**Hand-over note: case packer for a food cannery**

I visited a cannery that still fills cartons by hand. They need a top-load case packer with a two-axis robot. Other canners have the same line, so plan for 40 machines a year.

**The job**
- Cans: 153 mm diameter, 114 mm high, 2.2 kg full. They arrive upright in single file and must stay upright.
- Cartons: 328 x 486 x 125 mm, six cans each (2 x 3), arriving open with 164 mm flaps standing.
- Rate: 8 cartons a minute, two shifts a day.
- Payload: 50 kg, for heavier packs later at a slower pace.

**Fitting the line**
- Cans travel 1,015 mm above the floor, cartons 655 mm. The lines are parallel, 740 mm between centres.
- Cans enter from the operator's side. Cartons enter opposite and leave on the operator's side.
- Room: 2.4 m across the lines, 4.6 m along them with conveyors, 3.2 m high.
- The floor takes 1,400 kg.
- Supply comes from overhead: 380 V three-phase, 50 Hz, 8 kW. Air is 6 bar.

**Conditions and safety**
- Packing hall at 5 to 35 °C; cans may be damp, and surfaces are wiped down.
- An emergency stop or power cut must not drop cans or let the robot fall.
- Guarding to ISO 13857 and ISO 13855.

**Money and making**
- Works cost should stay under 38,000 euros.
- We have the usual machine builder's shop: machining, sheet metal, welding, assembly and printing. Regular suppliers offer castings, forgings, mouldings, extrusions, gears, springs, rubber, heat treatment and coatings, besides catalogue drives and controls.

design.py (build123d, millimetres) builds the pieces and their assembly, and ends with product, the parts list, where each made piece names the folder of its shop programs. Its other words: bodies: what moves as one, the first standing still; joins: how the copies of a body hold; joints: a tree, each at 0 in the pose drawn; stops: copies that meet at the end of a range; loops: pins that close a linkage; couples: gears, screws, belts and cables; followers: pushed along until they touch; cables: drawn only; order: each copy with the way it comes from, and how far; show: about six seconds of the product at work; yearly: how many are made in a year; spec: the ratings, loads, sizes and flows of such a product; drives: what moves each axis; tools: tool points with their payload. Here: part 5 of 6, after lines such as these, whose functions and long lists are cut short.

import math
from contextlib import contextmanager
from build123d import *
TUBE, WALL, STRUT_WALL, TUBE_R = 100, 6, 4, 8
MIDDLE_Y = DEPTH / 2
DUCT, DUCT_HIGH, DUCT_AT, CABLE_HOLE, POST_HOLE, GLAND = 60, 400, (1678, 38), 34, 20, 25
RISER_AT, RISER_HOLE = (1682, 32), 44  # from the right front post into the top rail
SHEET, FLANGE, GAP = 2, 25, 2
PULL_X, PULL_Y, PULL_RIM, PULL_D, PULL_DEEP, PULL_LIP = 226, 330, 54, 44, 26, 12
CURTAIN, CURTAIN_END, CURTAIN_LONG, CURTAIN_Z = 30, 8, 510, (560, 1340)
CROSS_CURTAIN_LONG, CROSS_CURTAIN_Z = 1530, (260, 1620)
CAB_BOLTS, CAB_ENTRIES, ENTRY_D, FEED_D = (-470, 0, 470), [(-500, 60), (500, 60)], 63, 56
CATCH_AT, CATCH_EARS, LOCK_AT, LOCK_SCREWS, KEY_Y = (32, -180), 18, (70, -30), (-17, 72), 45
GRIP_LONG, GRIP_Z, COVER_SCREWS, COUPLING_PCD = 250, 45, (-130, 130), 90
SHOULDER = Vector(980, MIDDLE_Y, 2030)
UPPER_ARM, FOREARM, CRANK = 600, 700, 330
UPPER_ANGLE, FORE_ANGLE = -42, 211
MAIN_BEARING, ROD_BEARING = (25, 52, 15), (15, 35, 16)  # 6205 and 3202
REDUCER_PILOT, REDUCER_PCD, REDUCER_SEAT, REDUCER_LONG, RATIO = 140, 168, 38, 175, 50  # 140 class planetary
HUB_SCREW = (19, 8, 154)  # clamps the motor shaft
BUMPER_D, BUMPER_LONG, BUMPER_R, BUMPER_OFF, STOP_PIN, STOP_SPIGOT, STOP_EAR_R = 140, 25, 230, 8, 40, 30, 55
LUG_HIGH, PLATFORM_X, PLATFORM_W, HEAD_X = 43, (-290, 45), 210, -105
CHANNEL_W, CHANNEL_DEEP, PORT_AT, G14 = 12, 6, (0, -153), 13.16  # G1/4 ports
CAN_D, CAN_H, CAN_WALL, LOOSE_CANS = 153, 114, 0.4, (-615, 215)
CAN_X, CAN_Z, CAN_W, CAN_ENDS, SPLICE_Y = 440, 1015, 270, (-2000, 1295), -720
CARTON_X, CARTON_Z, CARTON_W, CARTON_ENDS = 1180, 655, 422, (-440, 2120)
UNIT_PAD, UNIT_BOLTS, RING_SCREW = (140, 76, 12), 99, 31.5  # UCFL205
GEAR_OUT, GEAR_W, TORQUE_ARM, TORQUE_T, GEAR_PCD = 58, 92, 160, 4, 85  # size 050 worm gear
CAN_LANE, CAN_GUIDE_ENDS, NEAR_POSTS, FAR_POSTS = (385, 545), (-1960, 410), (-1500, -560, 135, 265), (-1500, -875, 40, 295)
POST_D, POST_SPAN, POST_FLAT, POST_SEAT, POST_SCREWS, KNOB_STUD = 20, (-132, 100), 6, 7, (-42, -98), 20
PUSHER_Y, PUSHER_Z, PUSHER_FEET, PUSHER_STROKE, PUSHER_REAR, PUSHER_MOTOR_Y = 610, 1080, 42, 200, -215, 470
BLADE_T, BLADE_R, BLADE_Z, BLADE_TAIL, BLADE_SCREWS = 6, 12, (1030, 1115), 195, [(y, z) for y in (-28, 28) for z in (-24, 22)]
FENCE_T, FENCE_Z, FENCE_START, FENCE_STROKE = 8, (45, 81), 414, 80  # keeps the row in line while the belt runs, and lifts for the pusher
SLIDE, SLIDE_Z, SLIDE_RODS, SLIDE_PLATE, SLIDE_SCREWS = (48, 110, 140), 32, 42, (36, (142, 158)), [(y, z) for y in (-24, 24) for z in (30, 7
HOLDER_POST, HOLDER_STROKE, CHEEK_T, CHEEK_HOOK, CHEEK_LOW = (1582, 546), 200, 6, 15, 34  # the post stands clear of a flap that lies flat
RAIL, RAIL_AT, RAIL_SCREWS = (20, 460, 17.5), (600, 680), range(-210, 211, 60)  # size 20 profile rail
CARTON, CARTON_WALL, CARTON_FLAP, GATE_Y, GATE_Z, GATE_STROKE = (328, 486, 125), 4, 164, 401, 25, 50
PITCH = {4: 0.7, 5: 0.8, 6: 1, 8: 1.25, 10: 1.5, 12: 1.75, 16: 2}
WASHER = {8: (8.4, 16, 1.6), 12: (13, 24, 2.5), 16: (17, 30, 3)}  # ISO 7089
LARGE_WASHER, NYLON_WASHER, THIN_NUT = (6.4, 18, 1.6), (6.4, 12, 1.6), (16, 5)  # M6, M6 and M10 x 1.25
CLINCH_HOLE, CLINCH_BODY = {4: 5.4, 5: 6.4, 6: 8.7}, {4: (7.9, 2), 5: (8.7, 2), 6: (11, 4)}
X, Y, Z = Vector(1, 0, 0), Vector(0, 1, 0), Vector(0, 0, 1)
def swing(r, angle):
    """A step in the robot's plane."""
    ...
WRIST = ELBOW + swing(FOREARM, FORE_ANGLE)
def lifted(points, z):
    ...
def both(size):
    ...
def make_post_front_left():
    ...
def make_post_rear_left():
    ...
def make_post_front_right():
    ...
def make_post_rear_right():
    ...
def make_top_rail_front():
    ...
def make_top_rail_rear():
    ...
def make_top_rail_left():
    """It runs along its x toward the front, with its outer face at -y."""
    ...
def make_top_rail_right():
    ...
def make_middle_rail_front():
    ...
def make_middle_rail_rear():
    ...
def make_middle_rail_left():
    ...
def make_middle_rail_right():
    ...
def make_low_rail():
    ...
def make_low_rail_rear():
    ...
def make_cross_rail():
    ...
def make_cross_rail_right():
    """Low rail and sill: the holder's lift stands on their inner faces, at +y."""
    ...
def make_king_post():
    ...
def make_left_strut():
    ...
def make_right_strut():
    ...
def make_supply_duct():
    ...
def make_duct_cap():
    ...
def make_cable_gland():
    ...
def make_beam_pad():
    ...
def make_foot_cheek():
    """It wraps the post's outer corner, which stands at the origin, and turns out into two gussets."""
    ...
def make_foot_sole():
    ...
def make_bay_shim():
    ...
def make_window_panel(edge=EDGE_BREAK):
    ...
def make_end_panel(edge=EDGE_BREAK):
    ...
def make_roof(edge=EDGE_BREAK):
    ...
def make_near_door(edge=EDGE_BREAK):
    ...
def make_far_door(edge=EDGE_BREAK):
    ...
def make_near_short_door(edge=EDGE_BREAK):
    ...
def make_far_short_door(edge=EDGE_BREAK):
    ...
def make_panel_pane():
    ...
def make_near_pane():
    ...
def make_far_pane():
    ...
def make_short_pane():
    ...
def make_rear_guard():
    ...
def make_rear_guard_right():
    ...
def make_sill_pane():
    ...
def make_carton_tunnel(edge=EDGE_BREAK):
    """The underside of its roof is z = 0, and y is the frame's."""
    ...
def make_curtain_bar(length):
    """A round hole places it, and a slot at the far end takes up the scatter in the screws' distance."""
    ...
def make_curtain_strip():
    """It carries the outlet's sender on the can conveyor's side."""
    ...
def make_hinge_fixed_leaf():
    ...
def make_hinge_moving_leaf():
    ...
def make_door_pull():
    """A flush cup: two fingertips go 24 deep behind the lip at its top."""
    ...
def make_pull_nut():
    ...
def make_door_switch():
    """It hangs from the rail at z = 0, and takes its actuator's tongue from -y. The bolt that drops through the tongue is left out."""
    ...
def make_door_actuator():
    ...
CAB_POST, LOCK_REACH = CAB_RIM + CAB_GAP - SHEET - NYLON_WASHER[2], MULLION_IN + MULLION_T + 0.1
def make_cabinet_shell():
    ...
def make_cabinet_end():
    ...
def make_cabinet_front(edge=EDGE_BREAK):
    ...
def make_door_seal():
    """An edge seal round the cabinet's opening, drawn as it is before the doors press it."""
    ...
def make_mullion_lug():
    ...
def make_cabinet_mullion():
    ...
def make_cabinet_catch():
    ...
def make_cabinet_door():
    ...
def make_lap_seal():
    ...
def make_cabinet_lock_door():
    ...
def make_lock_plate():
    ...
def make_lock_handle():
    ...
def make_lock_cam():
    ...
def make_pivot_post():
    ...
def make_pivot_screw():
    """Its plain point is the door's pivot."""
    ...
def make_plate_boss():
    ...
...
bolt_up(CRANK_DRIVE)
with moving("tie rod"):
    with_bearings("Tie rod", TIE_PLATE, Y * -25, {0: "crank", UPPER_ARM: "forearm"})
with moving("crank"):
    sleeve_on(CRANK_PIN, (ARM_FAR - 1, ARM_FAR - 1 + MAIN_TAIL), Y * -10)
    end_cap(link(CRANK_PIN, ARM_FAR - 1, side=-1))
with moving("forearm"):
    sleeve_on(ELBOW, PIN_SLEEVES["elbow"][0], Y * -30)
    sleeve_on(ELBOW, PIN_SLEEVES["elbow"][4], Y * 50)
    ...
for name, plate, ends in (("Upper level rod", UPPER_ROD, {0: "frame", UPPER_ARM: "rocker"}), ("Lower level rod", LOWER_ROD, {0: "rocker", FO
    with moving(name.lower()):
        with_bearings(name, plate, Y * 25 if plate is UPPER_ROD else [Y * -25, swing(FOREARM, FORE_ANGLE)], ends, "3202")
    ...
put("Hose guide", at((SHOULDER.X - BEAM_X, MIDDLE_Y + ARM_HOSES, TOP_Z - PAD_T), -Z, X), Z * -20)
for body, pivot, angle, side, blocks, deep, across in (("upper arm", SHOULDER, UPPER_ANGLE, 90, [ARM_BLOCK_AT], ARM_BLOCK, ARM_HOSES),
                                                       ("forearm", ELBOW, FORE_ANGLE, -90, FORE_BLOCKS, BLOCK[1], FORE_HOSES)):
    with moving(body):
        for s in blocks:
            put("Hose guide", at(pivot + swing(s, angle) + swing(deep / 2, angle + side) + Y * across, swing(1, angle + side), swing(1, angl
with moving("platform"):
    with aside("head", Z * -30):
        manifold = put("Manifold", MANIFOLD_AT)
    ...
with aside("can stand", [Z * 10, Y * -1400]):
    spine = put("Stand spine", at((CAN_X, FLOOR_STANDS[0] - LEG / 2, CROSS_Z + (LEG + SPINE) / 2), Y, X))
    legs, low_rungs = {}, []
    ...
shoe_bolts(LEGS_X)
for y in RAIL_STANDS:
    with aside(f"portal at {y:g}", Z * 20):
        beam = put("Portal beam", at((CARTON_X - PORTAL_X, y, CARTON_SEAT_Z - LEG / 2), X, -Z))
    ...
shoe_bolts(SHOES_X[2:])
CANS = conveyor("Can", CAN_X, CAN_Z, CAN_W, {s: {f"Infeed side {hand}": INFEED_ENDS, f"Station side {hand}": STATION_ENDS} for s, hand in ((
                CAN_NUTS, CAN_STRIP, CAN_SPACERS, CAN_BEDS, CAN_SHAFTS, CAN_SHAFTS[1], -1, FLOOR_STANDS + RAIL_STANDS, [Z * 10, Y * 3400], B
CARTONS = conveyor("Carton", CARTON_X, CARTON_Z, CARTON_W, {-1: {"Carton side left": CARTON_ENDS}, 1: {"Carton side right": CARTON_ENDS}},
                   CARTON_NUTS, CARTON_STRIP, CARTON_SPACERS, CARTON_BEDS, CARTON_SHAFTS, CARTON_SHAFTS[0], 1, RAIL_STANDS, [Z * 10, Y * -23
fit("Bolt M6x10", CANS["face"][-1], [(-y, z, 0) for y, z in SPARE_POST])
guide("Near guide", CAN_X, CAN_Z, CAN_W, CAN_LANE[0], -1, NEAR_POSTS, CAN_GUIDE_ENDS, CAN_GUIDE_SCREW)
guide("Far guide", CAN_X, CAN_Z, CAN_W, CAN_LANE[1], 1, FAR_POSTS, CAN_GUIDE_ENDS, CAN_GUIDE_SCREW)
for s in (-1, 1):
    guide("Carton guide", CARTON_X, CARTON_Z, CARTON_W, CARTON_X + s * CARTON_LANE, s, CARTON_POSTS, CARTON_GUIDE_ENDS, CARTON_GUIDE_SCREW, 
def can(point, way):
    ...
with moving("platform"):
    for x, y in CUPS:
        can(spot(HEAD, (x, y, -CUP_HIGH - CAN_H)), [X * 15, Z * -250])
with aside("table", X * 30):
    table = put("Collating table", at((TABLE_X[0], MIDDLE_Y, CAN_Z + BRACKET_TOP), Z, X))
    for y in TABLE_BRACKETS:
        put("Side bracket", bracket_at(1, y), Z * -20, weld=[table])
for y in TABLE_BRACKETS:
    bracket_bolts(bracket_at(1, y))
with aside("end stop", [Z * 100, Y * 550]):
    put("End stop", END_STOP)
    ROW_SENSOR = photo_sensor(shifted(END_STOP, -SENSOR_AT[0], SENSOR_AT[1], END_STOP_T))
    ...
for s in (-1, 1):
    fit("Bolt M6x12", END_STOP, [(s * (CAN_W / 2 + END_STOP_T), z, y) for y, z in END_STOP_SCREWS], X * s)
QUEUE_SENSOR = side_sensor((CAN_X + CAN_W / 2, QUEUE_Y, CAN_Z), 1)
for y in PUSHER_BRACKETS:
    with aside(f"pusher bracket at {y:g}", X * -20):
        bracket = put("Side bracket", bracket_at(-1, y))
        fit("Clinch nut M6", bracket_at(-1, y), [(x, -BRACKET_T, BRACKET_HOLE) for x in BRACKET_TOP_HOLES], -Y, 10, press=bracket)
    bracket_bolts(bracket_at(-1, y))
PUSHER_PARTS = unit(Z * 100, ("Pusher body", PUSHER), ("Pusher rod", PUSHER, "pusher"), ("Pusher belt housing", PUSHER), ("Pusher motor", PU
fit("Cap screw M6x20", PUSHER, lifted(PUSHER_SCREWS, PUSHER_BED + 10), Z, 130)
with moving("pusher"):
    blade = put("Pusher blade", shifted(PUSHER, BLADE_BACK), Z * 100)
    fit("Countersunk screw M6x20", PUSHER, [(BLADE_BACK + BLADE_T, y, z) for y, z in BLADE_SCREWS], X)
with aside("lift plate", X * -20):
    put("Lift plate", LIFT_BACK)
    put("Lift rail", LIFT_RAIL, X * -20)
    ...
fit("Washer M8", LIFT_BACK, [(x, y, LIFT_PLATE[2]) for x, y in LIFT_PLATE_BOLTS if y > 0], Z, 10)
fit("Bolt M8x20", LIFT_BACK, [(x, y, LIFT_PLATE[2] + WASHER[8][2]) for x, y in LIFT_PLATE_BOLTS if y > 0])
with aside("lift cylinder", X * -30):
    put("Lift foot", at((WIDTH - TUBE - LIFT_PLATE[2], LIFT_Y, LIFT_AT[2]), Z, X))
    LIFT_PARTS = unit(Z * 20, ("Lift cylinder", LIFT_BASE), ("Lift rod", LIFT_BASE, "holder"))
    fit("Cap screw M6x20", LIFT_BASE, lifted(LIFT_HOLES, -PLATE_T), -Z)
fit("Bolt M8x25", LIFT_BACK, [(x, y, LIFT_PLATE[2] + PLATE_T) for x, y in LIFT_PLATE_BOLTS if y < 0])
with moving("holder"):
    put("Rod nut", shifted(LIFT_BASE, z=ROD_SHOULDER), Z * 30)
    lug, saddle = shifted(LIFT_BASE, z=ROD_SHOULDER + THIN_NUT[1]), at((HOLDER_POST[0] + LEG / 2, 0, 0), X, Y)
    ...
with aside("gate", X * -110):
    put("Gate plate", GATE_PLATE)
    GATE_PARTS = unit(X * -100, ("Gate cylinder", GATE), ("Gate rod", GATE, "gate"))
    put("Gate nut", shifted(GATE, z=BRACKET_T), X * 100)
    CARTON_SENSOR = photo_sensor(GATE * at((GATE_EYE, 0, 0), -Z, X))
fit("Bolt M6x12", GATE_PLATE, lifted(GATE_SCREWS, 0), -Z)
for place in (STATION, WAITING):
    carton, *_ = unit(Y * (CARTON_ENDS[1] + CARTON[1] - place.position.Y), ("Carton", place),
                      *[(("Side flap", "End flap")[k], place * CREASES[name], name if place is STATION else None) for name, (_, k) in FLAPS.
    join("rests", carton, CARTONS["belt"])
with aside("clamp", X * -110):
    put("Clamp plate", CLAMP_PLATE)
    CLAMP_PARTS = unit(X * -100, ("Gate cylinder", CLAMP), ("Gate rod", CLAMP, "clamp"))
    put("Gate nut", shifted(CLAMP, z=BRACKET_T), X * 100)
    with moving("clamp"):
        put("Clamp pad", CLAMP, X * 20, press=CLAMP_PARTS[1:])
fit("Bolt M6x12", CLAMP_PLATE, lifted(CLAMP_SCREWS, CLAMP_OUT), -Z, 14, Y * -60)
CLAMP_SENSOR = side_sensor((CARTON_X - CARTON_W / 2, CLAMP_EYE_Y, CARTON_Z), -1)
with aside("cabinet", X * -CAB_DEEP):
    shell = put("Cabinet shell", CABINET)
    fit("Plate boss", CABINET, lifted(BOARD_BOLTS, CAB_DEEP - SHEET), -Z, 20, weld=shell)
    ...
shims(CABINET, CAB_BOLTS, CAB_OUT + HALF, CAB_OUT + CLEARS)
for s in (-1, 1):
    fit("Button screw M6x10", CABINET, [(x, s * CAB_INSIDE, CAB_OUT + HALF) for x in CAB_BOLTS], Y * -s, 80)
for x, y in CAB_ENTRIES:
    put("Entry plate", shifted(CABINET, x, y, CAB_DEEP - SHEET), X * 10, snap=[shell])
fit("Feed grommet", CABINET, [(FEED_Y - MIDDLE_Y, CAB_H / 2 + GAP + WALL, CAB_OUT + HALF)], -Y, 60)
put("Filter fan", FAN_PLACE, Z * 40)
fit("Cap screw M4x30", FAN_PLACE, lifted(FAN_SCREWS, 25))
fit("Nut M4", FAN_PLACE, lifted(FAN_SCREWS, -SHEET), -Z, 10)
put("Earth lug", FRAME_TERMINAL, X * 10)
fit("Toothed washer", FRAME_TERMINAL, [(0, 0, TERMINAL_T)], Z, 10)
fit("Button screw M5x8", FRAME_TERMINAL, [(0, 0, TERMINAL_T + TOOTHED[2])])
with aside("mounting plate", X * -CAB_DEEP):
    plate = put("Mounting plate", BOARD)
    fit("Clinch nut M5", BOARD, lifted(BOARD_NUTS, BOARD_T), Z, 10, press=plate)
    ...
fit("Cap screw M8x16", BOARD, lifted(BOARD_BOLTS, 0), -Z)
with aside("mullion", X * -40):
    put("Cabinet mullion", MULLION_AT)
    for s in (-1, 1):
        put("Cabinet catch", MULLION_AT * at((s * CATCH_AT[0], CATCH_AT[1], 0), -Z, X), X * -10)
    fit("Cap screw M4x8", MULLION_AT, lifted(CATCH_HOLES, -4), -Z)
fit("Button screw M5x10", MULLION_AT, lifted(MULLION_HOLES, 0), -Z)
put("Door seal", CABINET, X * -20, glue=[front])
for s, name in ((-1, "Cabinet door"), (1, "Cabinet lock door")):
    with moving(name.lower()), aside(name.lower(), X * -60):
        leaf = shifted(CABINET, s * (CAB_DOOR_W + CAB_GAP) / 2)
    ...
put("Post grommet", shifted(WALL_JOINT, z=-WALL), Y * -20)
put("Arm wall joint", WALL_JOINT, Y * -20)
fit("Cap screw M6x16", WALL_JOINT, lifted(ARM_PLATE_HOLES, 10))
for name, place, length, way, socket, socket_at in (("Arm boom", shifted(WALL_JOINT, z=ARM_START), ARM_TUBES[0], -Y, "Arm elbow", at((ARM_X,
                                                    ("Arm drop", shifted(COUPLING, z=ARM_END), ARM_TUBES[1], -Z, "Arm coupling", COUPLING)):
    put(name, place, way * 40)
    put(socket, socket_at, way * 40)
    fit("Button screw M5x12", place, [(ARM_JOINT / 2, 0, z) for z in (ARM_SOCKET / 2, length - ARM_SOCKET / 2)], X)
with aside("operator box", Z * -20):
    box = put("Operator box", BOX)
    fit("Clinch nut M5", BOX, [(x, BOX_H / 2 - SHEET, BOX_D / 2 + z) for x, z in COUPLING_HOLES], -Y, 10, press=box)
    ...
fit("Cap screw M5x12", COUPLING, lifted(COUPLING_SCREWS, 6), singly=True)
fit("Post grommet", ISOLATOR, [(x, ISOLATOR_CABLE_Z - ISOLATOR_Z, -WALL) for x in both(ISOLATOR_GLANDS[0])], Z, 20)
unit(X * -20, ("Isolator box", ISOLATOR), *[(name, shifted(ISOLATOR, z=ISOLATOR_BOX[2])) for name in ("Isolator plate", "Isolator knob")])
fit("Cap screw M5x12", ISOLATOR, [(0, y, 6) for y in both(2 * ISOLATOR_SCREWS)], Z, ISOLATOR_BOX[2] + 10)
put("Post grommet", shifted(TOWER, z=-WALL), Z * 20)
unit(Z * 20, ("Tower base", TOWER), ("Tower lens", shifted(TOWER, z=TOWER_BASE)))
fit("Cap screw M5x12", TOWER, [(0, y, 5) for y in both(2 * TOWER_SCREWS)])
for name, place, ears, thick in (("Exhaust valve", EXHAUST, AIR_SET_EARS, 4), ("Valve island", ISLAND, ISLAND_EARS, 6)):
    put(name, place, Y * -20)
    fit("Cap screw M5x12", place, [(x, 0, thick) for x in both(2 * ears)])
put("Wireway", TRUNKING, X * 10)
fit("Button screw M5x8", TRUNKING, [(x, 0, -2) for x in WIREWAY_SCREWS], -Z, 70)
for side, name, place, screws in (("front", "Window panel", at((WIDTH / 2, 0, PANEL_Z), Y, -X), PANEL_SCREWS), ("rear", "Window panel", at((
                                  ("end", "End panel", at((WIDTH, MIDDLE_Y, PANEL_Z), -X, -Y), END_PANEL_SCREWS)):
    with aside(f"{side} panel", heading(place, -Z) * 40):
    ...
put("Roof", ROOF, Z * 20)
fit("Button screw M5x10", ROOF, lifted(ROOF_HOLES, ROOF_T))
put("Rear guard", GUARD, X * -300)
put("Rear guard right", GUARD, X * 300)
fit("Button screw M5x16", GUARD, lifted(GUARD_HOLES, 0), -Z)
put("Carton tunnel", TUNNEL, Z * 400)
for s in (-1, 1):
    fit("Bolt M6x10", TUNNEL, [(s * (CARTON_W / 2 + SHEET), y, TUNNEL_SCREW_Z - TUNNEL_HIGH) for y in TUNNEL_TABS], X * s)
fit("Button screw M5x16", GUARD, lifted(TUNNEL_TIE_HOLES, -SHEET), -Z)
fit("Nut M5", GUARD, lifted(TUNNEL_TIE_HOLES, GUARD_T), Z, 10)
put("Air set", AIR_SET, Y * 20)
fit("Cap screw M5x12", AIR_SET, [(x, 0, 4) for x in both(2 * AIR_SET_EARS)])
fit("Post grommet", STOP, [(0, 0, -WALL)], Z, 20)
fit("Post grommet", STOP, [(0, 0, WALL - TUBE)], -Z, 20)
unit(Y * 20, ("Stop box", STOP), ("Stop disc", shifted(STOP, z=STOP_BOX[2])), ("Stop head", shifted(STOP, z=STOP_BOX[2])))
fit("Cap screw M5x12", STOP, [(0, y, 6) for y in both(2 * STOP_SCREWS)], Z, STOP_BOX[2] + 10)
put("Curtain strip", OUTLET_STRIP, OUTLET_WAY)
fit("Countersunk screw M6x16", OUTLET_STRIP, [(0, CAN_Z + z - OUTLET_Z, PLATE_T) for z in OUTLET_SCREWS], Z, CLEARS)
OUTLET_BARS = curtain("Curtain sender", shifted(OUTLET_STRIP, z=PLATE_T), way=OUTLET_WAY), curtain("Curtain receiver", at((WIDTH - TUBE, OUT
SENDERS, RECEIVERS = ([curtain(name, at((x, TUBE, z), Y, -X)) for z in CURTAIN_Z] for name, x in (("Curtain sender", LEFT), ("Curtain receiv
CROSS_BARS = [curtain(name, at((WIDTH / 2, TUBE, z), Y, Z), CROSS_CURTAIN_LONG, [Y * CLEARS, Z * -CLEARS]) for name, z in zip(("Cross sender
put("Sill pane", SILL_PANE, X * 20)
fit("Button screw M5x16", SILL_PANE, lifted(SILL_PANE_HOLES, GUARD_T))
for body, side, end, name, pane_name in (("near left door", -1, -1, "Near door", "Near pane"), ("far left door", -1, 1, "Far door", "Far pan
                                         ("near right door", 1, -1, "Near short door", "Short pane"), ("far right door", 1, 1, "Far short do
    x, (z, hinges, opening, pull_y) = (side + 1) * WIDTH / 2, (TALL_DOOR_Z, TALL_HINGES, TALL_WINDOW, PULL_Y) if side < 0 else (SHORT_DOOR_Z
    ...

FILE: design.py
# ---------------------------------------------------------------- cans

LANE_X = CAN_LANE[0] + CAN_D / 2
with moving("pusher"):
    for k in (1, 0, -1):
        can((LANE_X, MIDDLE_Y + k * CAN_D, CAN_Z), Y * -3000)
for y in LOOSE_CANS[::-1]:
    join("rests", can((LANE_X, y, CAN_Z), Z * 130)[0], CANS["belt"])


if __name__ == "__main__":
    assembly = Compound(children=[
        *copies("Post front left", make_post_front_left()),  # Post front left
        *copies("Low rail", make_low_rail()),  # Low rail
        *copies("Post front right", make_post_front_right()),  # Post front right
        *copies("Cross rail", make_cross_rail()),  # Cross rail
        *copies("Cross rail right", make_cross_rail_right()),  # Cross rail right
        *copies("Post rear left", make_post_rear_left()),  # Post rear left
        *copies("Post rear right", make_post_rear_right()),  # Post rear right
        *copies("Low rail rear", make_low_rail_rear()),  # Low rail rear
        *copies("Middle rail left", make_middle_rail_left()),  # Middle rail left
        *copies("Middle rail right", make_middle_rail_right()),  # Middle rail right
        *copies("Middle rail front", make_middle_rail_front()),  # Middle rail front
        *copies("Middle rail rear", make_middle_rail_rear()),  # Middle rail rear
        *copies("Top rail front", make_top_rail_front()),  # Top rail front
        *copies("Top rail rear", make_top_rail_rear()),  # Top rail rear
        *copies("Top rail left", make_top_rail_left()),  # Top rail left
        *copies("Top rail right", make_top_rail_right()),  # Top rail right
        *copies("Beam pad", make_beam_pad()),  # Beam pad
        *copies("King post", make_king_post()),  # King post
        *copies("Left strut", make_left_strut()),  # Left strut
        *copies("Right strut", make_right_strut()),  # Right strut
        *copies("Supply duct", make_supply_duct()),  # Supply duct
        *copies("Duct cap", make_duct_cap()),  # Duct cap
        *copies("Cable gland", make_cable_gland()),  # Cable gland
        *copies("Duct grommet", make_grommet(CABLE_HOLE, WALL)),  # Duct grommet
        *copies("Riser grommet", make_grommet(RISER_HOLE, WALL)),  # Riser grommet
        *copies("Hand hole cover", make_hand_hole_cover()),  # Hand hole cover
        *copies("Hose guide", make_hose_guide()),  # Hose guide
        *copies("Foot sole", make_foot_sole()),  # Foot sole
        *copies("Foot cheek", make_foot_cheek()),  # Foot cheek
        *copies("Washer M12", make_washer(WASHER[12])),  # Washer M12
        *copies("Bolt M12x30", make_hexagon_bolt(12, 30)),  # Bolt M12x30
        *copies("Nut M12", make_nut(12)),  # Nut M12
        *copies("Hanger base", make_hanger_base()),  # Hanger base
        *copies("Arm hanger", make_arm_hanger()),  # Arm hanger
        *copies("Hanger rib", make_hanger_rib()),  # Hanger rib
        *copies("Stop pin", make_stop_pin()),  # Stop pin
        *copies("Reducer housing", make_reducer_housing()),  # Reducer housing
        *copies("Reducer output", make_reducer_output()),  # Reducer output
        *copies("Reducer input", make_reducer_input()),  # Reducer input
        *copies("Cap screw M6x25", make_cap_screw(6, 25)),  # Cap screw M6x25
        *copies("Motor stator", make_motor_stator()),  # Motor stator
        *copies("Motor rotor", make_motor_rotor()),  # Motor rotor
        *copies("Motor brake", make_motor_brake()),  # Motor brake
        *copies("Motor encoder", make_motor_encoder()),  # Motor encoder
        *copies("Cap screw M6x20", make_cap_screw(6, 20)),  # Cap screw M6x20
        *copies("Cap screw M8x25", make_cap_screw(8, 25)),  # Cap screw M8x25
        *copies("Bumper", make_bumper()),  # Bumper
        *copies("Dowel 8x20", make_dowel(20)),  # Dowel 8x20
        *copies("Rod anchor", make_rod_anchor()),  # Rod anchor
        *copies("Main cap", make_main_cap()),  # Main cap

        *copies("Countersunk screw M10x25", make_countersunk_screw(10, 25)),  # Countersunk screw M10x25
        *copies("Upper arm drive plate", make_upper_arm_drive_plate()),  # Upper arm drive plate
        *copies("Bearing 6205 outer ring", make_bearing_ring(MAIN_BEARING, True)),  # Bearing 6205 outer ring
        *copies("Bearing 6205 inner ring", make_bearing_ring(MAIN_BEARING, False)),  # Bearing 6205 inner ring
        *copies("Upper arm block", make_upper_arm_block()),  # Upper arm block
        *copies("Countersunk screw M8x35", make_countersunk_screw(8, 35)),  # Countersunk screw M8x35
        *copies("Shoulder block", make_shoulder_block()),  # Shoulder block
        *copies("Cap screw M8x20", make_cap_screw(8, 20)),  # Cap screw M8x20
        *copies("Main pin", make_main_pin()),  # Main pin
        *copies("Sleeve 22", make_sleeve(22)),  # Sleeve 22
        *copies("Rocker hub", make_rocker_hub()),  # Rocker hub
        *copies("Sleeve 82", make_sleeve(82)),  # Sleeve 82
        *copies("Upper lever", make_upper_lever()),  # Upper lever
        *copies("Countersunk screw M8x30", make_countersunk_screw(8, 30)),  # Countersunk screw M8x30
        *copies("Rod stud", make_rod_stud()),  # Rod stud
        *copies("Rod cap", make_rod_cap()),  # Rod cap
        *copies("Countersunk screw M6x20", make_countersunk_screw(6, 20)),  # Countersunk screw M6x20
        *copies("Lower lever", make_lower_lever()),  # Lower lever
        *copies("Sleeve 26", make_sleeve(26)),  # Sleeve 26
        *copies("Upper arm side plate", make_upper_arm_side_plate()),  # Upper arm side plate
        *copies("Pull dowel 8x35", make_pull_dowel(35)),  # Pull dowel 8x35
        *copies("Washer M16", make_washer(WASHER[16])),  # Washer M16
        *copies("Bolt M16x45", make_hexagon_bolt(16, 45)),  # Bolt M16x45
        *copies("Crank hanger", make_crank_hanger()),  # Crank hanger
        *copies("Crank", make_crank()),  # Crank
        *copies("Crank stud", make_crank_stud()),  # Crank stud
        *copies("Tie rod", make_tie_rod()),  # Tie rod
        *copies("Sleeve 6", make_sleeve(6)),  # Sleeve 6
        *copies("Sleeve 2", make_sleeve(2)),  # Sleeve 2
        *copies("Sleeve 28", make_sleeve(28)),  # Sleeve 28
        *copies("Sleeve 177", make_sleeve(177)),  # Sleeve 177
        *copies("Forearm plate", make_forearm_plate()),  # Forearm plate
        *copies("Forearm block", make_forearm_block()),  # Forearm block
        *copies("Sleeve 133", make_sleeve(133)),  # Sleeve 133
        *copies("Wrist lug", make_wrist_lug()),  # Wrist lug
        *copies("Level bracket", make_level_bracket()),  # Level bracket
        *copies("Platform", make_platform()),  # Platform
        *copies("Countersunk screw M6x25", make_countersunk_screw(6, 25)),  # Countersunk screw M6x25
        *copies("Sleeve 5", make_sleeve(5)),  # Sleeve 5
        *copies("Sleeve 52", make_sleeve(52)),  # Sleeve 52
        *copies("Upper level rod", make_upper_level_rod()),  # Upper level rod
        *copies("Bearing 3202 outer ring", make_bearing_ring(ROD_BEARING, True)),  # Bearing 3202 outer ring
        *copies("Bearing 3202 inner ring", make_bearing_ring(ROD_BEARING, False)),  # Bearing 3202 inner ring
        *copies("Rod sleeve", make_rod_sleeve()),  # Rod sleeve
        *copies("Lower level rod", make_lower_level_rod()),  # Lower level rod
        *copies("Manifold", make_manifold()),  # Manifold
        *copies("Head seal", make_head_seal()),  # Head seal
        *copies("Cup plate", make_cup_plate()),  # Cup plate
        *copies("Cap screw M6x40", make_cap_screw(6, 40)),  # Cap screw M6x40
        *copies("Dowel 8x30", make_dowel(30)),  # Dowel 8x30
        *copies("Push-in elbow", make_push_in_elbow()),  # Push-in elbow
        *copies("Ejector", make_ejector()),  # Ejector
        *copies("Ejector port", make_ejector_port()),  # Ejector port
        *copies("Cap screw M5x12", make_cap_screw(5, 12)),  # Cap screw M5x12
        *copies("Cup fitting", make_cup_fitting()),  # Cup fitting
        *copies("Suction cup", make_suction_cup()),  # Suction cup
        *copies("Cap screw M10x35", make_cap_screw(10, 35)),  # Cap screw M10x35
        *copies("Stand spine", make_stand_spine()),  # Stand spine
        *copies("Can seat", make_can_seat()),  # Can seat
        *copies("Floor leg", make_floor_leg()),  # Floor leg
        *copies("Leg end", make_leg_end()),  # Leg end
        *copies("Nut M16", make_nut(16)),  # Nut M16
        *copies("Stand rung", make_stand_rung()),  # Stand rung
        *copies("Rail leg", make_rail_leg()),  # Rail leg
        *copies("Stand shoe", make_stand_shoe()),  # Stand shoe
        *copies("Stand tie", make_stand_tie()),  # Stand tie
        *copies("Low tie", make_low_tie()),  # Low tie
        *copies("Levelling foot", make_levelling_foot()),  # Levelling foot
        *copies("Large washer", make_washer(LARGE_WASHER)),  # Large washer
        *copies("Bolt M6x16", make_hexagon_bolt(6, 16)),  # Bolt M6x16
        *copies("Portal beam", make_portal_beam()),  # Portal beam
        *copies("Carton seat", make_carton_seat()),  # Carton seat
        *copies("Portal leg", make_portal_leg()),  # Portal leg
        *copies("Infeed side left", make_infeed_side_left()),  # Infeed side left
        *copies("Clinch nut M6", make_clinch_nut(6)),  # Clinch nut M6
        *copies("Splice plate", make_splice_plate()),  # Splice plate
        *copies("Station side left", make_station_side_left()),  # Station side left
        *copies("Bolt M6x10", make_hexagon_bolt(6, 10)),  # Bolt M6x10
        *copies("Bearing pad", make_bearing_pad()),  # Bearing pad
        *copies("Can wear strip", make_can_wear_strip()),  # Can wear strip
        *copies("Bolt M6x20", make_hexagon_bolt(6, 20)),  # Bolt M6x20
        *copies("Torque post", make_torque_post()),  # Torque post
        *copies("Bolt M8x16", make_hexagon_bolt(8, 16)),  # Bolt M8x16
        *copies("Can spacer", make_can_spacer()),  # Can spacer
        *copies("Can return roller", make_can_return_roller()),  # Can return roller
        *copies("Can bed bar", make_can_bed_bar()),  # Can bed bar
        *copies("Can bed cap", make_can_bed_cap()),  # Can bed cap
        *copies("Countersunk screw M6x16", make_countersunk_screw(6, 16)),  # Countersunk screw M6x16
        *copies("Can idler shaft", make_can_idler_shaft()),  # Can idler shaft
        *copies("Shaft key", make_shaft_key()),  # Shaft key
        *copies("Sprocket", make_sprocket()),  # Sprocket
        *copies("Set screw M6x12", make_set_screw(6, 12)),  # Set screw M6x12
        *copies("Can drive shaft", make_can_drive_shaft()),  # Can drive shaft
        *copies("Infeed side right", make_infeed_side_right()),  # Infeed side right
        *copies("Station side right", make_station_side_right()),  # Station side right
        *copies("Flange bearing housing", make_flange_bearing_housing()),  # Flange bearing housing
        *copies("Flange bearing ring", make_flange_bearing_ring()),  # Flange bearing ring
        *copies("Set screw M5x5", make_set_screw(5, 5)),  # Set screw M5x5
        *copies("Can belt", make_can_belt()),  # Can belt
        *copies("Gear motor", make_gear_motor()),  # Gear motor
        *copies("Gear output", make_gear_output()),  # Gear output
        *copies("Torque arm", make_torque_arm()),  # Torque arm
        *copies("Button screw M8x16", make_button_screw(8, 16)),  # Button screw M8x16
        *copies("Cap screw M6x16", make_cap_screw(6, 16)),  # Cap screw M6x16
        *copies("Carton side left", make_carton_side_left()),  # Carton side left
        *copies("Carton wear strip", make_carton_wear_strip()),  # Carton wear strip
        *copies("Carton spacer", make_carton_spacer()),  # Carton spacer
        *copies("Carton return roller", make_carton_return_roller()),  # Carton return roller
        *copies("Carton bed bar", make_carton_bed_bar()),  # Carton bed bar
        *copies("Carton bed cap", make_carton_bed_cap()),  # Carton bed cap
        *copies("Carton drive shaft", make_carton_drive_shaft()),  # Carton drive shaft
        *copies("Carton idler shaft", make_carton_idler_shaft()),  # Carton idler shaft
        *copies("Carton side right", make_carton_side_right()),  # Carton side right
        *copies("Carton belt", make_carton_belt()),  # Carton belt
        *copies("Near guide rail", make_near_guide_rail()),  # Near guide rail
        *copies("Guide rod", make_guide_rod()),  # Guide rod
        *copies("Countersunk screw M6x30", make_countersunk_screw(6, 30)),  # Countersunk screw M6x30
        *copies("Near guide", make_near_guide()),  # Near guide
        *copies("Guide post", make_guide_post()),  # Guide post
        *copies("Star knob", make_star_knob()),  # Star knob
        *copies("Far guide rail", make_far_guide_rail()),  # Far guide rail
        *copies("Far guide", make_far_guide()),  # Far guide
        *copies("Carton guide rail", make_carton_guide_rail()),  # Carton guide rail
        *copies("Carton guide", make_carton_guide()),  # Carton guide
        *copies("Can", make_can()),  # Can
        *copies("Can lid", make_can_lid()),  # Can lid
        *copies("Collating table", make_collating_table()),  # Collating table
        *copies("Side bracket", make_side_bracket()),  # Side bracket
        *copies("Bolt M6x12", make_hexagon_bolt(6, 12)),  # Bolt M6x12
        *copies("End stop", make_end_stop()),  # End stop
        *copies("Photo sensor", make_photo_sensor()),  # Photo sensor
        *copies("Cap screw M4x8", make_cap_screw(4, 8)),  # Cap screw M4x8
        *copies("Fence cylinder", make_fence_cylinder()),  # Fence cylinder
        *copies("Fence slide", make_fence_slide()),  # Fence slide
        *copies("Countersunk screw M5x16", make_countersunk_screw(5, 16)),  # Countersunk screw M5x16
        *copies("Row fence", make_row_fence()),  # Row fence
        *copies("Queue plate", make_queue_plate()),  # Queue plate
        *copies("Pusher body", make_pusher_body()),  # Pusher body
        *copies("Pusher rod", make_pusher_rod()),  # Pusher rod
        *copies("Pusher belt housing", make_pusher_belt_housing()),  # Pusher belt housing
        *copies("Pusher motor", make_pusher_motor()),  # Pusher motor
        *copies("Pusher plug", make_pusher_plug()),  # Pusher plug
        *copies("Pusher blade", make_pusher_blade()),  # Pusher blade
        *copies("Lift plate", make_lift_plate()),  # Lift plate
        *copies("Lift rail", make_lift_rail()),  # Lift rail
        *copies("Cap screw M5x16", make_cap_screw(5, 16)),  # Cap screw M5x16
        *copies("Lift slide", make_lift_slide()),  # Lift slide
        *copies("Washer M8", make_washer(WASHER[8])),  # Washer M8
        *copies("Bolt M8x20", make_hexagon_bolt(8, 20)),  # Bolt M8x20
        *copies("Lift foot", make_lift_foot()),  # Lift foot
        *copies("Lift cylinder", make_lift_cylinder()),  # Lift cylinder
        *copies("Lift rod", make_lift_rod()),  # Lift rod
        *copies("Bolt M8x25", make_hexagon_bolt(8, 25)),  # Bolt M8x25
        *copies("Rod nut", make_rod_nut()),  # Rod nut
        *copies("Holder end", make_holder_end()),  # Holder end
        *copies("Holder side", make_holder_side()),  # Holder side
        *copies("End flap guide", make_end_flap_guide()),  # End flap guide
        *copies("Side flap guide", make_side_flap_guide()),  # Side flap guide
        *copies("Holder cheek", make_holder_cheek()),  # Holder cheek
        *copies("Holder post", make_holder_post()),  # Holder post
        *copies("Holder saddle", make_holder_saddle()),  # Holder saddle
        *copies("Holder foot", make_holder_foot()),  # Holder foot
        *copies("Tube plug", make_tube_plug()),  # Tube plug
        *copies("Gate plate", make_gate_plate()),  # Gate plate
        *copies("Gate cylinder", make_gate_cylinder()),  # Gate cylinder
        *copies("Gate rod", make_gate_rod()),  # Gate rod
        *copies("Gate nut", make_gate_nut()),  # Gate nut
        *copies("Carton", make_carton()),  # Carton
        *copies("Side flap", make_carton_flap(CARTON[1])),  # Side flap
        *copies("End flap", make_carton_flap(CARTON[0])),  # End flap
        *copies("Clamp plate", make_clamp_plate()),  # Clamp plate
        *copies("Clamp pad", make_clamp_pad()),  # Clamp pad
        *copies("Cabinet shell", make_cabinet_shell()),  # Cabinet shell
        *copies("Plate boss", make_plate_boss()),  # Plate boss
        *copies("Mullion lug", make_mullion_lug()),  # Mullion lug
        *copies("Pivot post", make_pivot_post()),  # Pivot post
        *copies("Clinch stud M5x12", make_clinch_stud(12)),  # Clinch stud M5x12
        *copies("Earth lug", make_earth_lug()),  # Earth lug
        *copies("Toothed washer", make_toothed_washer()),  # Toothed washer
        *copies("Nut M5", make_nut(5)),  # Nut M5
        *copies("Cabinet end", make_cabinet_end()),  # Cabinet end
        *copies("Cabinet front", make_cabinet_front()),  # Cabinet front
        *copies("Outlet filter", make_outlet_filter()),  # Outlet filter
        *copies("Button screw M4x20", make_button_screw(4, 20)),  # Button screw M4x20
        *copies("Nut M4", make_nut(4)),  # Nut M4
        *copies("Bay shim", make_bay_shim()),  # Bay shim
        *copies("Button screw M6x10", make_button_screw(6, 10)),  # Button screw M6x10
        *copies("Entry plate", make_entry_plate()),  # Entry plate
        *copies("Feed grommet", make_grommet(FEED_D, SHEET + GAP + WALL)),  # Feed grommet
        *copies("Filter fan", make_filter_fan()),  # Filter fan
        *copies("Cap screw M4x30", make_cap_screw(4, 30)),  # Cap screw M4x30
        *copies("Button screw M5x8", make_button_screw(5, 8)),  # Button screw M5x8
        *copies("Mounting plate", make_mounting_plate()),  # Mounting plate
        *copies("Clinch nut M5", make_clinch_nut(5)),  # Clinch nut M5
        *copies("Wireway", make_wireway()),  # Wireway
        *copies("Mounting rail", make_mounting_rail()),  # Mounting rail
        *copies("Main breaker", make_rail_unit("Main breaker")),  # Main breaker
        *copies("Branch breaker", make_rail_unit("Branch breaker")),  # Branch breaker
        *copies("Drive breaker", make_rail_unit("Drive breaker")),  # Drive breaker
        *copies("Contactor", make_rail_unit("Contactor")),  # Contactor
        *copies("Power supply", make_rail_unit("Power supply")),  # Power supply
        *copies("Safety relay", make_rail_unit("Safety relay")),  # Safety relay
        *copies("Controller", make_rail_unit("Controller")),  # Controller
        *copies("Circuit protector", make_rail_unit("Circuit protector")),  # Circuit protector
        *copies("Terminal row", make_rail_unit("Terminal row")),  # Terminal row
        *copies("Arm servo drive", make_wall_unit("Arm servo drive")),  # Arm servo drive
        *copies("Pusher servo drive", make_wall_unit("Pusher servo drive")),  # Pusher servo drive
        *copies("Belt inverter", make_wall_unit("Belt inverter")),  # Belt inverter
        *copies("Mains filter", make_wall_unit("Mains filter", False)),  # Mains filter
        *copies("Braking resistor", make_wall_unit("Braking resistor", False)),  # Braking resistor
        *copies("Cap screw M8x16", make_cap_screw(8, 16)),  # Cap screw M8x16
        *copies("Cabinet mullion", make_cabinet_mullion()),  # Cabinet mullion
        *copies("Cabinet catch", make_cabinet_catch()),  # Cabinet catch
        *copies("Button screw M5x10", make_button_screw(5, 10)),  # Button screw M5x10
        *copies("Door seal", make_door_seal()),  # Door seal
        *copies("Cabinet door", make_cabinet_door()),  # Cabinet door
        *copies("Lap seal", make_lap_seal()),  # Lap seal
        *copies("Nylon washer M6", make_washer(NYLON_WASHER)),  # Nylon washer M6
        *copies("Pivot screw", make_pivot_screw()),  # Pivot screw
        *copies("Cabinet lock door", make_cabinet_lock_door()),  # Cabinet lock door
        *copies("Lock plate", make_lock_plate()),  # Lock plate
        *copies("Lock handle", make_lock_handle()),  # Lock handle
        *copies("Button screw M4x8", make_button_screw(4, 8)),  # Button screw M4x8
        *copies("Lock cam", make_lock_cam()),  # Lock cam
        *copies("Post grommet", make_grommet(POST_HOLE, WALL)),  # Post grommet
        *copies("Arm wall joint", make_arm_wall_joint()),  # Arm wall joint
        *copies("Arm boom", make_arm_boom()),  # Arm boom
        *copies("Arm elbow", make_arm_elbow()),  # Arm elbow
        *copies("Button screw M5x12", make_button_screw(5, 12)),  # Button screw M5x12
        *copies("Arm drop", make_arm_drop()),  # Arm drop
        *copies("Arm coupling", make_arm_coupling()),  # Arm coupling
        *copies("Operator box", make_operator_box()),  # Operator box
        *copies("Box grip", make_box_grip()),  # Box grip
        *copies("Button screw M6x12", make_button_screw(6, 12)),  # Button screw M6x12
        *copies("Face plate", make_face_plate()),  # Face plate
        *copies("Touch panel", make_touch_panel()),  # Touch panel
        *copies("Touch glass", make_touch_glass()),  # Touch glass
        *copies("Button barrel", make_button_barrel()),  # Button barrel
        *copies("Mushroom", make_mushroom()),  # Mushroom
        *copies("Button nut", make_button_nut()),  # Button nut
        *copies("Contact block", make_contact_block()),  # Contact block
        *copies("Stop cap", make_button_cap()),  # Stop cap
        *copies("Start cap", make_button_cap()),  # Start cap
        *copies("Reset cap", make_button_cap()),  # Reset cap
        *copies("Operator cover", make_operator_cover()),  # Operator cover
        *copies("Clinch nut M4", make_clinch_nut(4)),  # Clinch nut M4
        *copies("Isolator box", make_isolator_box()),  # Isolator box
        *copies("Isolator plate", make_isolator_plate()),  # Isolator plate
        *copies("Isolator knob", make_isolator_knob()),  # Isolator knob
        *copies("Tower base", make_tower_base()),  # Tower base
        *copies("Tower lens", make_tower_lens()),  # Tower lens
        *copies("Exhaust valve", make_exhaust_valve()),  # Exhaust valve
        *copies("Valve island", make_valve_island()),  # Valve island
        *copies("Window panel", make_window_panel()),  # Window panel
        *copies("Clinch stud M5x15", make_clinch_stud(15)),  # Clinch stud M5x15
        *copies("Panel pane", make_panel_pane()),  # Panel pane
        *copies("End panel", make_end_panel()),  # End panel
        *copies("Roof", make_roof()),  # Roof
        *copies("Rear guard", make_rear_guard()),  # Rear guard
        *copies("Rear guard right", make_rear_guard_right()),  # Rear guard right
        *copies("Button screw M5x16", make_button_screw(5, 16)),  # Button screw M5x16
        *copies("Carton tunnel", make_carton_tunnel()),  # Carton tunnel
        *copies("Air set", make_air_set()),  # Air set
        *copies("Stop box", make_stop_box()),  # Stop box
        *copies("Stop disc", make_stop_disc()),  # Stop disc
        *copies("Stop head", make_stop_head()),  # Stop head
        *copies("Curtain strip", make_curtain_strip()),  # Curtain strip
        *copies("Curtain sender", make_curtain_bar(CURTAIN_LONG)),  # Curtain sender
        *copies("Curtain receiver", make_curtain_bar(CURTAIN_LONG)),  # Curtain receiver
        *copies("Cross sender", make_curtain_bar(CROSS_CURTAIN_LONG)),  # Cross sender
        *copies("Cross receiver", make_curtain_bar(CROSS_CURTAIN_LONG)),  # Cross receiver
        *copies("Sill pane", make_sill_pane()),  # Sill pane
        *copies("Door switch", make_door_switch()),  # Door switch
        *copies("Near door", make_near_door()),  # Near door
        *copies("Near pane", make_near_pane()),  # Near pane
        *copies("Door actuator", make_door_actuator()),  # Door actuator
        *copies("Door pull", make_door_pull()),  # Door pull
        *copies("Pull nut", make_pull_nut()),  # Pull nut
        *copies("Hinge fixed leaf", make_hinge_fixed_leaf()),  # Hinge fixed leaf
        *copies("Hinge moving leaf", make_hinge_moving_leaf()),  # Hinge moving leaf
        *copies("Countersunk screw M5x12", make_countersunk_screw(5, 12)),  # Countersunk screw M5x12
        *copies("Far door", make_far_door()),  # Far door
        *copies("Far pane", make_far_pane()),  # Far pane
        *copies("Near short door", make_near_short_door()),  # Near short door
        *copies("Short pane", make_short_pane()),  # Short pane
        *copies("Far short door", make_far_short_door()),  # Far short door
    ])


# ================================================================ the product

WHITE, BLACK, STEEL, BRIGHT, GREEN = "#ecece6 paint", "#17181a paint", "stainless steel", "aluminium", "#1fa463 plastic"
ANODISED = "#17181a anodised"
S235, DC01, INOX, ALLOY = "mild steel S235", "steel DC01", "stainless steel 304", "aluminium 6061-T6"

MADE = [
    (S235, WHITE, "Post front left, Post front right, Post rear left, Post rear right, Top rail front, Top rail rear, Top rail left, Top rail right, Middle rail front, "
                  "Middle rail rear, Middle rail left, Middle rail right, Low rail, Low rail rear, Cross rail, Cross rail right, King post, Left strut, Right strut, Supply duct, Duct cap, Beam pad, "
                  "Foot cheek, Foot sole, Arm hanger, Crank hanger, Hanger base, Hanger rib, Arm boom, Arm drop, Plate boss, Pivot post, Mullion lug, Cabinet mullion"),
    ("structural steel S355", WHITE, "Stop pin"),
    (DC01, WHITE, "Window panel, End panel, Roof, Near door, Far door, Near short door, Far short door, Cabinet shell, Cabinet end, Cabinet front, Cabinet door, Cabinet lock door, Operator box, Operator cover"),
    ("galvanised steel DX51D", "zinc steel", "Mounting plate"),
    ("PC", "clear", "Panel pane, Near pane, Far pane, Short pane, Rear guard, Rear guard right, Sill pane"),
    (ALLOY, ANODISED, "Upper arm drive plate, Upper arm side plate, Upper arm block, Forearm plate, Forearm block, Crank, Tie rod, Upper level rod, Lower level rod, Rocker hub, "
                   "Shoulder block, Upper lever, Lower lever, Wrist lug, Level bracket, Platform"),
    (ALLOY, BRIGHT, "Manifold, Cup plate, Row fence"),
    ("aluminium 6063-T6", BRIGHT, "Near guide rail, Far guide rail, Carton guide rail"),
    ("alloy steel 42CrMo4", "blackened steel", "Main pin, Crank stud, Rod stud, Rod anchor"),
    ("stainless steel 303", STEEL, "Main cap, Rod cap, Rod sleeve, Can spacer, Carton spacer, Torque post, Guide rod, Guide post, Can drive shaft, Can idler shaft, "
                                   "Carton drive shaft, Carton idler shaft"),
    (ALLOY, BRIGHT, ", ".join(name for name in PLACES if name.startswith("Sleeve"))),
    (INOX, STEEL, "Face plate, Infeed side left, Infeed side right, Station side left, Station side right, Carton side left, Carton side right, Splice plate, Bearing pad, Torque arm, "
                  "Floor leg, Rail leg, Stand rung, Stand tie, Low tie, Stand spine, Portal leg, Portal beam, Can seat, Carton seat, Stand shoe, Leg end, Side bracket, "
                  "Collating table, End stop, Pusher blade, Holder end, Holder side, Holder post, Holder foot, Side flap guide, End flap guide, Gate plate, Queue plate, "
                  "Holder cheek, Holder saddle, Lift plate, Lift foot, Clamp plate, Can bed bar, Carton bed bar, Carton tunnel, Curtain strip, Bay shim"),
    ("HDPE", GREEN, "Can wear strip, Carton wear strip, Can bed cap, Carton bed cap, Near guide, Far guide, Carton guide"),
    ("acetal (POM)", "white plastic", "Can return roller, Carton return roller"),
]


def threads(d, points, way, depth, male=False, pitch=None):
    return [{"male": male, "d": d, "pitch": pitch or PITCH[d], "from": xyz(p), "to": xyz(Vector(p) + way * depth)} for p in points]


def bought(name, material, **parts):
    """One bought unit; parts: piece=(finish, grams) or piece=(finish, grams, threads)."""
    return {piece.replace("_", " "): {"bought": name, "material": material, "finish": finish, "grams": grams, **({"threads": more[0]} if more else {})}
            for piece, (finish, grams, *more) in parts.items()}


GREY, DARK, RED, YELLOW, ZINC, CARD = "#b9bcc0 plastic", "#26282b plastic", "#c0281e plastic", "#e8b923 plastic", "zinc steel", "#b08a58 paint"
BUTTON = "22 mm push button, 24 V"  # the mushroom is the latching kind, with two break contacts
STANDARDS = {"Cap screw": "ISO4762", "Button screw": "ISO7380", "Countersunk screw": "ISO10642", "Bolt": "ISO4017", "Set screw": "ISO4026", "Nut": "ISO4032",
             "Washer": "ISO7089", "Nylon washer": "NYLON", "Dowel": "ISO2338", "Clinch nut": "CLINCH", "Clinch stud": "STUD"}

PIECES = {name: {"folder": name.lower().replace(" ", "_"), "material": material, "finish": finish} for material, finish, names in MADE for name in names.split(", ")}
PIECES |= {name: {"bought": f"{STANDARDS[kind]} {size}"} for name in PLACES for kind, _, size in [name.rpartition(" ")] if kind in STANDARDS}
for entry in (
    bought("sealed ball bearing 6205-2RS", "bearing steel 100Cr6", Bearing_6205_outer_ring=("steel", 96), Bearing_6205_inner_ring=("steel", 34)),
    bought("sealed double-row ball bearing 3202-2RS", "bearing steel 100Cr6", Bearing_3202_outer_ring=("steel", 48), Bearing_3202_inner_ring=("steel", 18)),
    bought(f"planetary reducer, 140 flange, {RATIO}:1, 650 N m", "steel", Reducer_housing=("#3a3d42 paint", 8400, threads(8, lifted(MOTOR_HOLES, REDUCER_LONG), -Z, 20)),
           Reducer_output=("steel", 6400, threads(8, lifted(OUTPUT_HOLES, 0), Z, 16)), Reducer_input=("steel", 900, threads(6, [(HUB_SCREW[0], -0.75, HUB_SCREW[2])], -Y, 18))),
    bought("AC servo motor 380 V 3 kW, 130 flange, with 24 V 20 N m brake and absolute encoder", "steel", Motor_stator=(BLACK, 8200), Motor_rotor=("steel", 3900), Motor_brake=(BLACK, 2300),
           Motor_encoder=(DARK, 400)),
    bought(f"polyurethane spring {BUMPER_D} x {STOP_PIN} x {BUMPER_LONG}, 90 Shore A", "TPU", Bumper=("black rubber", 430)),
    bought("dowel pin with pulling thread ISO 8735 8 x 35", "steel", Pull_dowel_8x35=("steel", 12)),
    bought("large washer ISO 7093 M6", "stainless steel", Large_washer=(STEEL, 3)),
    bought("O-ring 310 x 3", "rubber NBR", Head_seal=("black rubber", 8)),
    bought("hardened self-clinching nut M6 for stainless sheet", "stainless steel", Clinch_nut_M6=(STEEL, 2, threads(6, [(0, 0, CLINCH_BODY[6][1])], -Z, 4.9))),
    bought("bellows suction cup 80 mm with G1/4 flow valve", "silicone", Suction_cup=("#d9dcdd plastic", 16)),
    bought("bellows suction cup 80 mm with G1/4 flow valve", "aluminium", Cup_fitting=(BRIGHT, 8, threads(G14, [(0, 0, 0)], Z, 9.5, True, 1.337))),
    bought("push-in elbow G1/4, 8 mm", "brass", Push_in_elbow=("chrome", 30, threads(G14, [(0, 0, 0)], -Z, 8, True, 1.337))),
    bought("vacuum ejector with 24 V 2 W suction valve (normally open), blow-off valve, check valve and vacuum switch", "PA6-GF30", Ejector=(DARK, 190), Ejector_port=(RED, 5)),
    bought("food can 153 x 114", "steel", Can=("#b3231c paint", 220), Can_lid=("#c9a95e paint", 90)),
    bought("corrugated carton for six cans", "card", Carton=(CARD, 190), Side_flap=(CARD, 40), End_flap=(CARD, 26)),
    bought("die-cast hinge 60 x 60", "zinc", Hinge_fixed_leaf=("#55585c paint", 70), Hinge_moving_leaf=("#55585c paint", 65)),
    bought("flush pull 54 mm with ring nut", "PA6", Door_pull=(RED, 16, threads(PULL_D, [(0, 0, 0)], Z, 14, True, 1.5))),
    bought("ring nut M44 x 1.5", "PA6", Pull_nut=(DARK, 3, threads(PULL_D, [(0, 0, SHEET)], Z, 6, False, 1.5))),
    bought("edge seal for cabinet doors, EPDM sponge, by the metre", "foam", Door_seal=("#8b8e90 plastic", 60)),
    bought("self-adhesive EPDM foam strip 12 x 4", "foam", Lap_seal=("black rubber", 4)),
    bought("coded guard lock 24 V, locked by a spring and freed by its coil, with auxiliary release and 50 N holding magnet", "PBT-GF30", Door_switch=(DARK, 220)),
    bought("coded magnet actuator with locking tongue", "PBT-GF30", Door_actuator=(DARK, 45)),
    bought("magnetic catch 30 N", "PA6", Cabinet_catch=(DARK, 18)),
    bought("quarter-turn cabinet handle with detent and key lock", "zinc", Lock_plate=("chrome", 120, threads(4, [(0, y, 0) for y in LOCK_SCREWS], -Z, 7.5)),
           Lock_handle=("chrome", 150, threads(5, [(0, 0, LOCK_REACH + 2.8)], -Z, 12))),
    bought("cam tongue 45 mm, 8 mm square", "steel", Lock_cam=(ZINC, 22)),
    bought("dog point screw DIN 561 M8 x 42", "steel", Pivot_screw=(ZINC, 18, threads(8, [(0, 0, 0)], -Z, 33, True))),
    bought("servo drive 380 V 3 kW, 36 A peak, with STO and brake output", "aluminium", Arm_servo_drive=(DARK, 2700)),
    bought("servo drive 380 V 750 W with STO", "aluminium", Pusher_servo_drive=(DARK, 1400)),
    bought("frequency inverter 380 V 0.4 kW with STO", "aluminium", Belt_inverter=(DARK, 1100)),
    bought("three-phase mains filter 480 V 25 A", "steel", Mains_filter=(BRIGHT, 1100)),
    bought("braking resistor 50 ohm 300 W with thermal switch", "aluminium", Braking_resistor=(BRIGHT, 750)),
    bought("main circuit breaker 3-pole C25", "PA6 V0", Main_breaker=(GREY, 360)),
    bought("circuit breaker 3-pole C6", "PA6 V0", Branch_breaker=(GREY, 360)),
    bought("circuit breaker 3-pole C10", "PA6 V0", Drive_breaker=(GREY, 360)),
    bought("electronic fuse 24 V, four channels of 4 A", "PA6 V0", Circuit_protector=(GREY, 120)),
    bought("insulated earth lug for an M5 stud, 6 mm2", "copper", Earth_lug=(YELLOW, 2)),
    bought("toothed lock washer DIN 6798 A 5.3", "steel", Toothed_washer=(ZINC, 0.3)),
    bought(f"safety light curtain 24 V, 14 mm resolution, {CURTAIN_LONG} long, with blanking and muting", "aluminium", Curtain_sender=(BRIGHT, 520), Curtain_receiver=(BRIGHT, 520)),
    bought(f"safety light curtain 24 V, 14 mm resolution, {CROSS_CURTAIN_LONG} long, with blanking", "aluminium", Cross_sender=(BRIGHT, 1500), Cross_receiver=(BRIGHT, 1500)),
    bought("contactor 3-pole 25 A, 24 V coil", "PA6 V0", Contactor=(GREY, 480)),
    bought("rail power supply 380 V to 24 V 10 A", "aluminium", Power_supply=(BRIGHT, 1000)),
    bought("programmable safety relay 24 V, 20 inputs, with muting and delayed outputs", "PA6 V0", Safety_relay=(YELLOW, 260)),
    bought("motion PLC 24 V with EtherCAT, 24 inputs and 16 outputs", "PC-ABS V0", Controller=(DARK, 450)),
    bought("row of 32 rail terminals 4 mm2 with earth terminals", "PA6 V0", Terminal_row=(GREY, 380)),
    bought("mounting rail IEC 60715, 35 x 7.5", "steel", Mounting_rail=(ZINC, 270)),
    bought("slotted wiring duct 44 x 60", "PVC", Wireway=(GREY, 290)),
    bought("filter fan 120 mm, 24 V 6 W", "PBT-GF30", Filter_fan=(DARK, 260)),
    bought("outlet filter 120 mm, IP54", "ABS V0", Outlet_filter=(GREY, 70)),
    bought("cable entry plate 63 mm, 13 ways, with strain relief", "rubber EPDM", Entry_plate=("black rubber", 18)),
    bought("cable grommet 56 x 10", "rubber EPDM", Feed_grommet=("black rubber", 8)),
    bought("cable grommet 44 x 6", "rubber EPDM", Riser_grommet=("black rubber", 5)),
    bought("cable grommet 34 x 6", "rubber EPDM", Duct_grommet=("black rubber", 4)),
    bought("blind grommet 70 x 6", "rubber EPDM", Hand_hole_cover=("#ecece6 plastic", 16)),
    bought("cable grommet 20 x 6", "rubber EPDM", Post_grommet=("black rubber", 2)),
    bought("cable gland M25 x 1.5 with strain relief", "PA6", Cable_gland=(GREY, 16, threads(GLAND, [(0, 0, 0)], -Z, 8, True, 1.5))),
    bought("hose guide eye on a stem, M6", "steel", Hose_guide=("blackened steel", 70, threads(6, [(0, 0, 0)], -Z, 12, True))),
    bought("support arm wall joint for 60 mm tube", "aluminium", Arm_wall_joint=(WHITE, 420)),
    bought("support arm elbow for 60 mm tube", "aluminium", Arm_elbow=(WHITE, 900)),
    bought("support arm coupling for 60 mm tube", "aluminium", Arm_coupling=(WHITE, 800)),
    bought("bow handle 250 mm, M6", "aluminium", Box_grip=(WHITE, 190, threads(6, [(0, y, 0) for y in both(GRIP_LONG)], Z, 14))),
    bought("touch panel 10 inch, 24 V 8 W", "PC-ABS V0", Touch_panel=("#4a4d52 plastic", 950, threads(4, lifted(SCREEN_HOLES, 0), -Z, 7)), Touch_glass=("#9aa3ab plastic", 130)),
    bought(BUTTON, "PA6", Button_barrel=("chrome", 22, threads(22, [(0, 0, 0)], Z, 12, True, 1.5)), Mushroom=(RED, 14), Stop_cap=(RED, 4), Start_cap=("#1d6b45 plastic", 4), Reset_cap=(YELLOW, 4)),
    bought("ring nut M22 x 1.5", "PA6", Button_nut=(DARK, 2, threads(22, [(0, 0, SHEET)], Z, 5, False, 1.5))),
    bought(BUTTON, "PA6 V0", Contact_block=(DARK, 30)),
    bought("enclosed main switch 3-pole 400 V 32 A, for padlocks", "PC", Isolator_box=("#c9cbc8 plastic", 480), Isolator_plate=("#8c2a1e plastic", 25), Isolator_knob=(RED, 45)),
    bought("emergency stop station 24 V, two break contacts", "PC", Stop_box=("#c9cbc8 plastic", 190), Stop_disc=(YELLOW, 12), Stop_head=(RED, 30)),
    bought("LED signal tower 24 V 4 W, three tiers", "PC", Tower_base=("#e4e4e0 plastic", 160), Tower_lens=("clear", 135)),
    bought("filter regulator G1/4 with gauge, two outlets and lockable venting shut-off valve", "aluminium", Air_set=(BRIGHT, 520)),
    bought("safety exhaust valve G1/4, two monitored channels 24 V 2 W, with soft start", "aluminium", Exhaust_valve=(BRIGHT, 680)),
    bought("valve island, four 5/3 exhaust-centre valves 24 V 1 W with flow controls and 16 inputs", "aluminium", Valve_island=(BRIGHT, 880)),
    bought("modular plastic mat chain, 25.4 mm pitch, 254 wide", "acetal (POM)", Can_belt=("#35607a plastic", 12200)),
    bought("modular plastic mat chain, 25.4 mm pitch, 406 wide", "acetal (POM)", Carton_belt=("#35607a plastic", 15000)),
    bought("belt sprocket, 13 teeth, 25 mm bore with keyway", "PA6", Sprocket=("white plastic", 190, threads(6, [(-25, 0, 15)], X, 12.5))),
    bought("parallel key DIN 6885 A 8 x 7 x 32", "stainless steel", Shaft_key=(STEEL, 13)),
    bought("flange bearing unit UCFL205", "stainless steel", Flange_bearing_housing=(STEEL, 500), Flange_bearing_ring=("steel", 110, threads(5, [(0, 16.85, RING_SCREW)], -Y, 4.35))),
    bought("worm gear motor size 050, 20:1, 380 V 0.37 kW", "aluminium", Gear_motor=("#9a9ea3 paint", 9000, threads(8, lifted(GEAR_HOLES, GEAR_W / 2), -Z, 14)), Gear_output=("steel", 1200)),
    bought("star knob 44 mm, M8 x 20", "PA6-GF30", Star_knob=(DARK, 28, threads(8, [(0, 0, 0)], -Z, KNOB_STUD, True))),
    bought("levelling foot 90 mm, M16", "stainless steel", Levelling_foot=(STEEL, 520, threads(16, [(0, 0, 40)], Z, 100, True))),
    bought("photoelectric sensor 24 V PNP", "PBT-GF30", Photo_sensor=(DARK, 20)),
    bought(f"guided ball screw actuator, {PUSHER_STROKE} stroke, with 750 W servo motor", "aluminium", Pusher_body=(BRIGHT, 5200),
           Pusher_rod=(STEEL, 2100, threads(6, [(BLADE_BACK, y, z) for y, z in BLADE_SCREWS], -X, 16)), Pusher_belt_housing=(BLACK, 1700), Pusher_motor=(BLACK, 2600), Pusher_plug=(DARK, 40)),
    bought(f"air cylinder ISO 15552 32 x {HOLDER_STROKE} with reed switches and pilot check valve", "aluminium", Lift_cylinder=(BRIGHT, 950, threads(6, lifted(LIFT_HOLES, 0), Z, 16)),
           Lift_rod=(STEEL, 300, threads(10, [(0, 0, ROD_SHOULDER)], Z, 22, True, 1.25))),
    bought("thin nut ISO 8675 M10 x 1.25", "stainless steel", Rod_nut=(STEEL, 5, threads(10, [(0, 0, 0)], Z, THIN_NUT[1], False, 1.25))),
    bought(f"profile rail size 20, {RAIL[1]} long, with two carriages", "steel", Lift_rail=("steel", 1020), Lift_slide=("steel", 300, threads(5, CARRIAGE_HOLES, -Z, 6))),
    bought("ribbed plug for 40 x 40 tube", "LDPE", Tube_plug=(DARK, 9)),
    bought(f"guided air cylinder 32 x {FENCE_STROKE} with reed switches", "aluminium", Fence_cylinder=(BRIGHT, 1500, threads(5, [(-SLIDE[0] / 2, y, z) for y, z in SLIDE_SCREWS], X, 14)),
           Fence_slide=(STEEL, 900, threads(6, [(x, -SLIDE[1] / 2, z) for x, z in FENCE_SCREWS], Y, 12))),
    bought("push-on rubber pad 30 mm for a 10 mm rod", "rubber NBR", Clamp_pad=("black rubber", 15)),
    bought(f"air cylinder ISO 6432 25 x {GATE_STROKE} with reed switches", "stainless steel", Gate_cylinder=(STEEL, 250, threads(22, [(0, 0, 0)], Z, 20, True, 1.5)), Gate_rod=(STEEL, 75)),
    bought("cylinder nose nut M22 x 1.5", "steel", Gate_nut=(ZINC, 16, threads(22, [(0, 0, 0)], Z, 8, False, 1.5))),
):
    PIECES |= entry
PIECES["Push-in elbow"] = PIECES.pop("Push in elbow")
for name in ("Can", "Can lid", "Carton"):
    PIECES[name]["prop"] = True


def hinge(name, on, moves, point, axis=-Y, **more):
    return {"name": name, "type": "hinge", "on": on, "moves": moves, "at": xyz(point), "axis": xyz(axis), **more}


def slide(name, point, axis, travel, **more):
    return {"name": name, "type": "slide", "on": "frame", "moves": name, "at": xyz(point), "axis": xyz(axis), "range": travel, **more}


def pose(x, z):
    """The two axes' angles that bring the wrist to x, z."""
    reach = Vector(x, MIDDLE_Y, z) - SHOULDER
    upper = math.degrees(math.atan2(reach.Z, reach.X) + math.acos((UPPER_ARM ** 2 + reach.length ** 2 - FOREARM ** 2) / (2 * UPPER_ARM * reach.length)))
    fore = reach - swing(UPPER_ARM, upper)
    return {"shoulder": round(upper - UPPER_ANGLE, 2), "crank": round(math.degrees(math.atan2(fore.Z, fore.X)) % 360 - FORE_ANGLE, 2)}


PLACE_X, PLACE_Z, LIFT_OFF = CARTON_X - HEAD_X, WRIST.Z - CAN_Z + CARTON_Z + CARTON_WALL + 1, WRIST.Z + 130
DOOR_OPEN = {"near left door": 180, "far left door": 180, "near right door": 140, "far right door": 180}
CAB_OPEN = 95  # where the leaves meet the edge seal
BELTS = {"can belt": CANS, "carton belt": CARTONS}
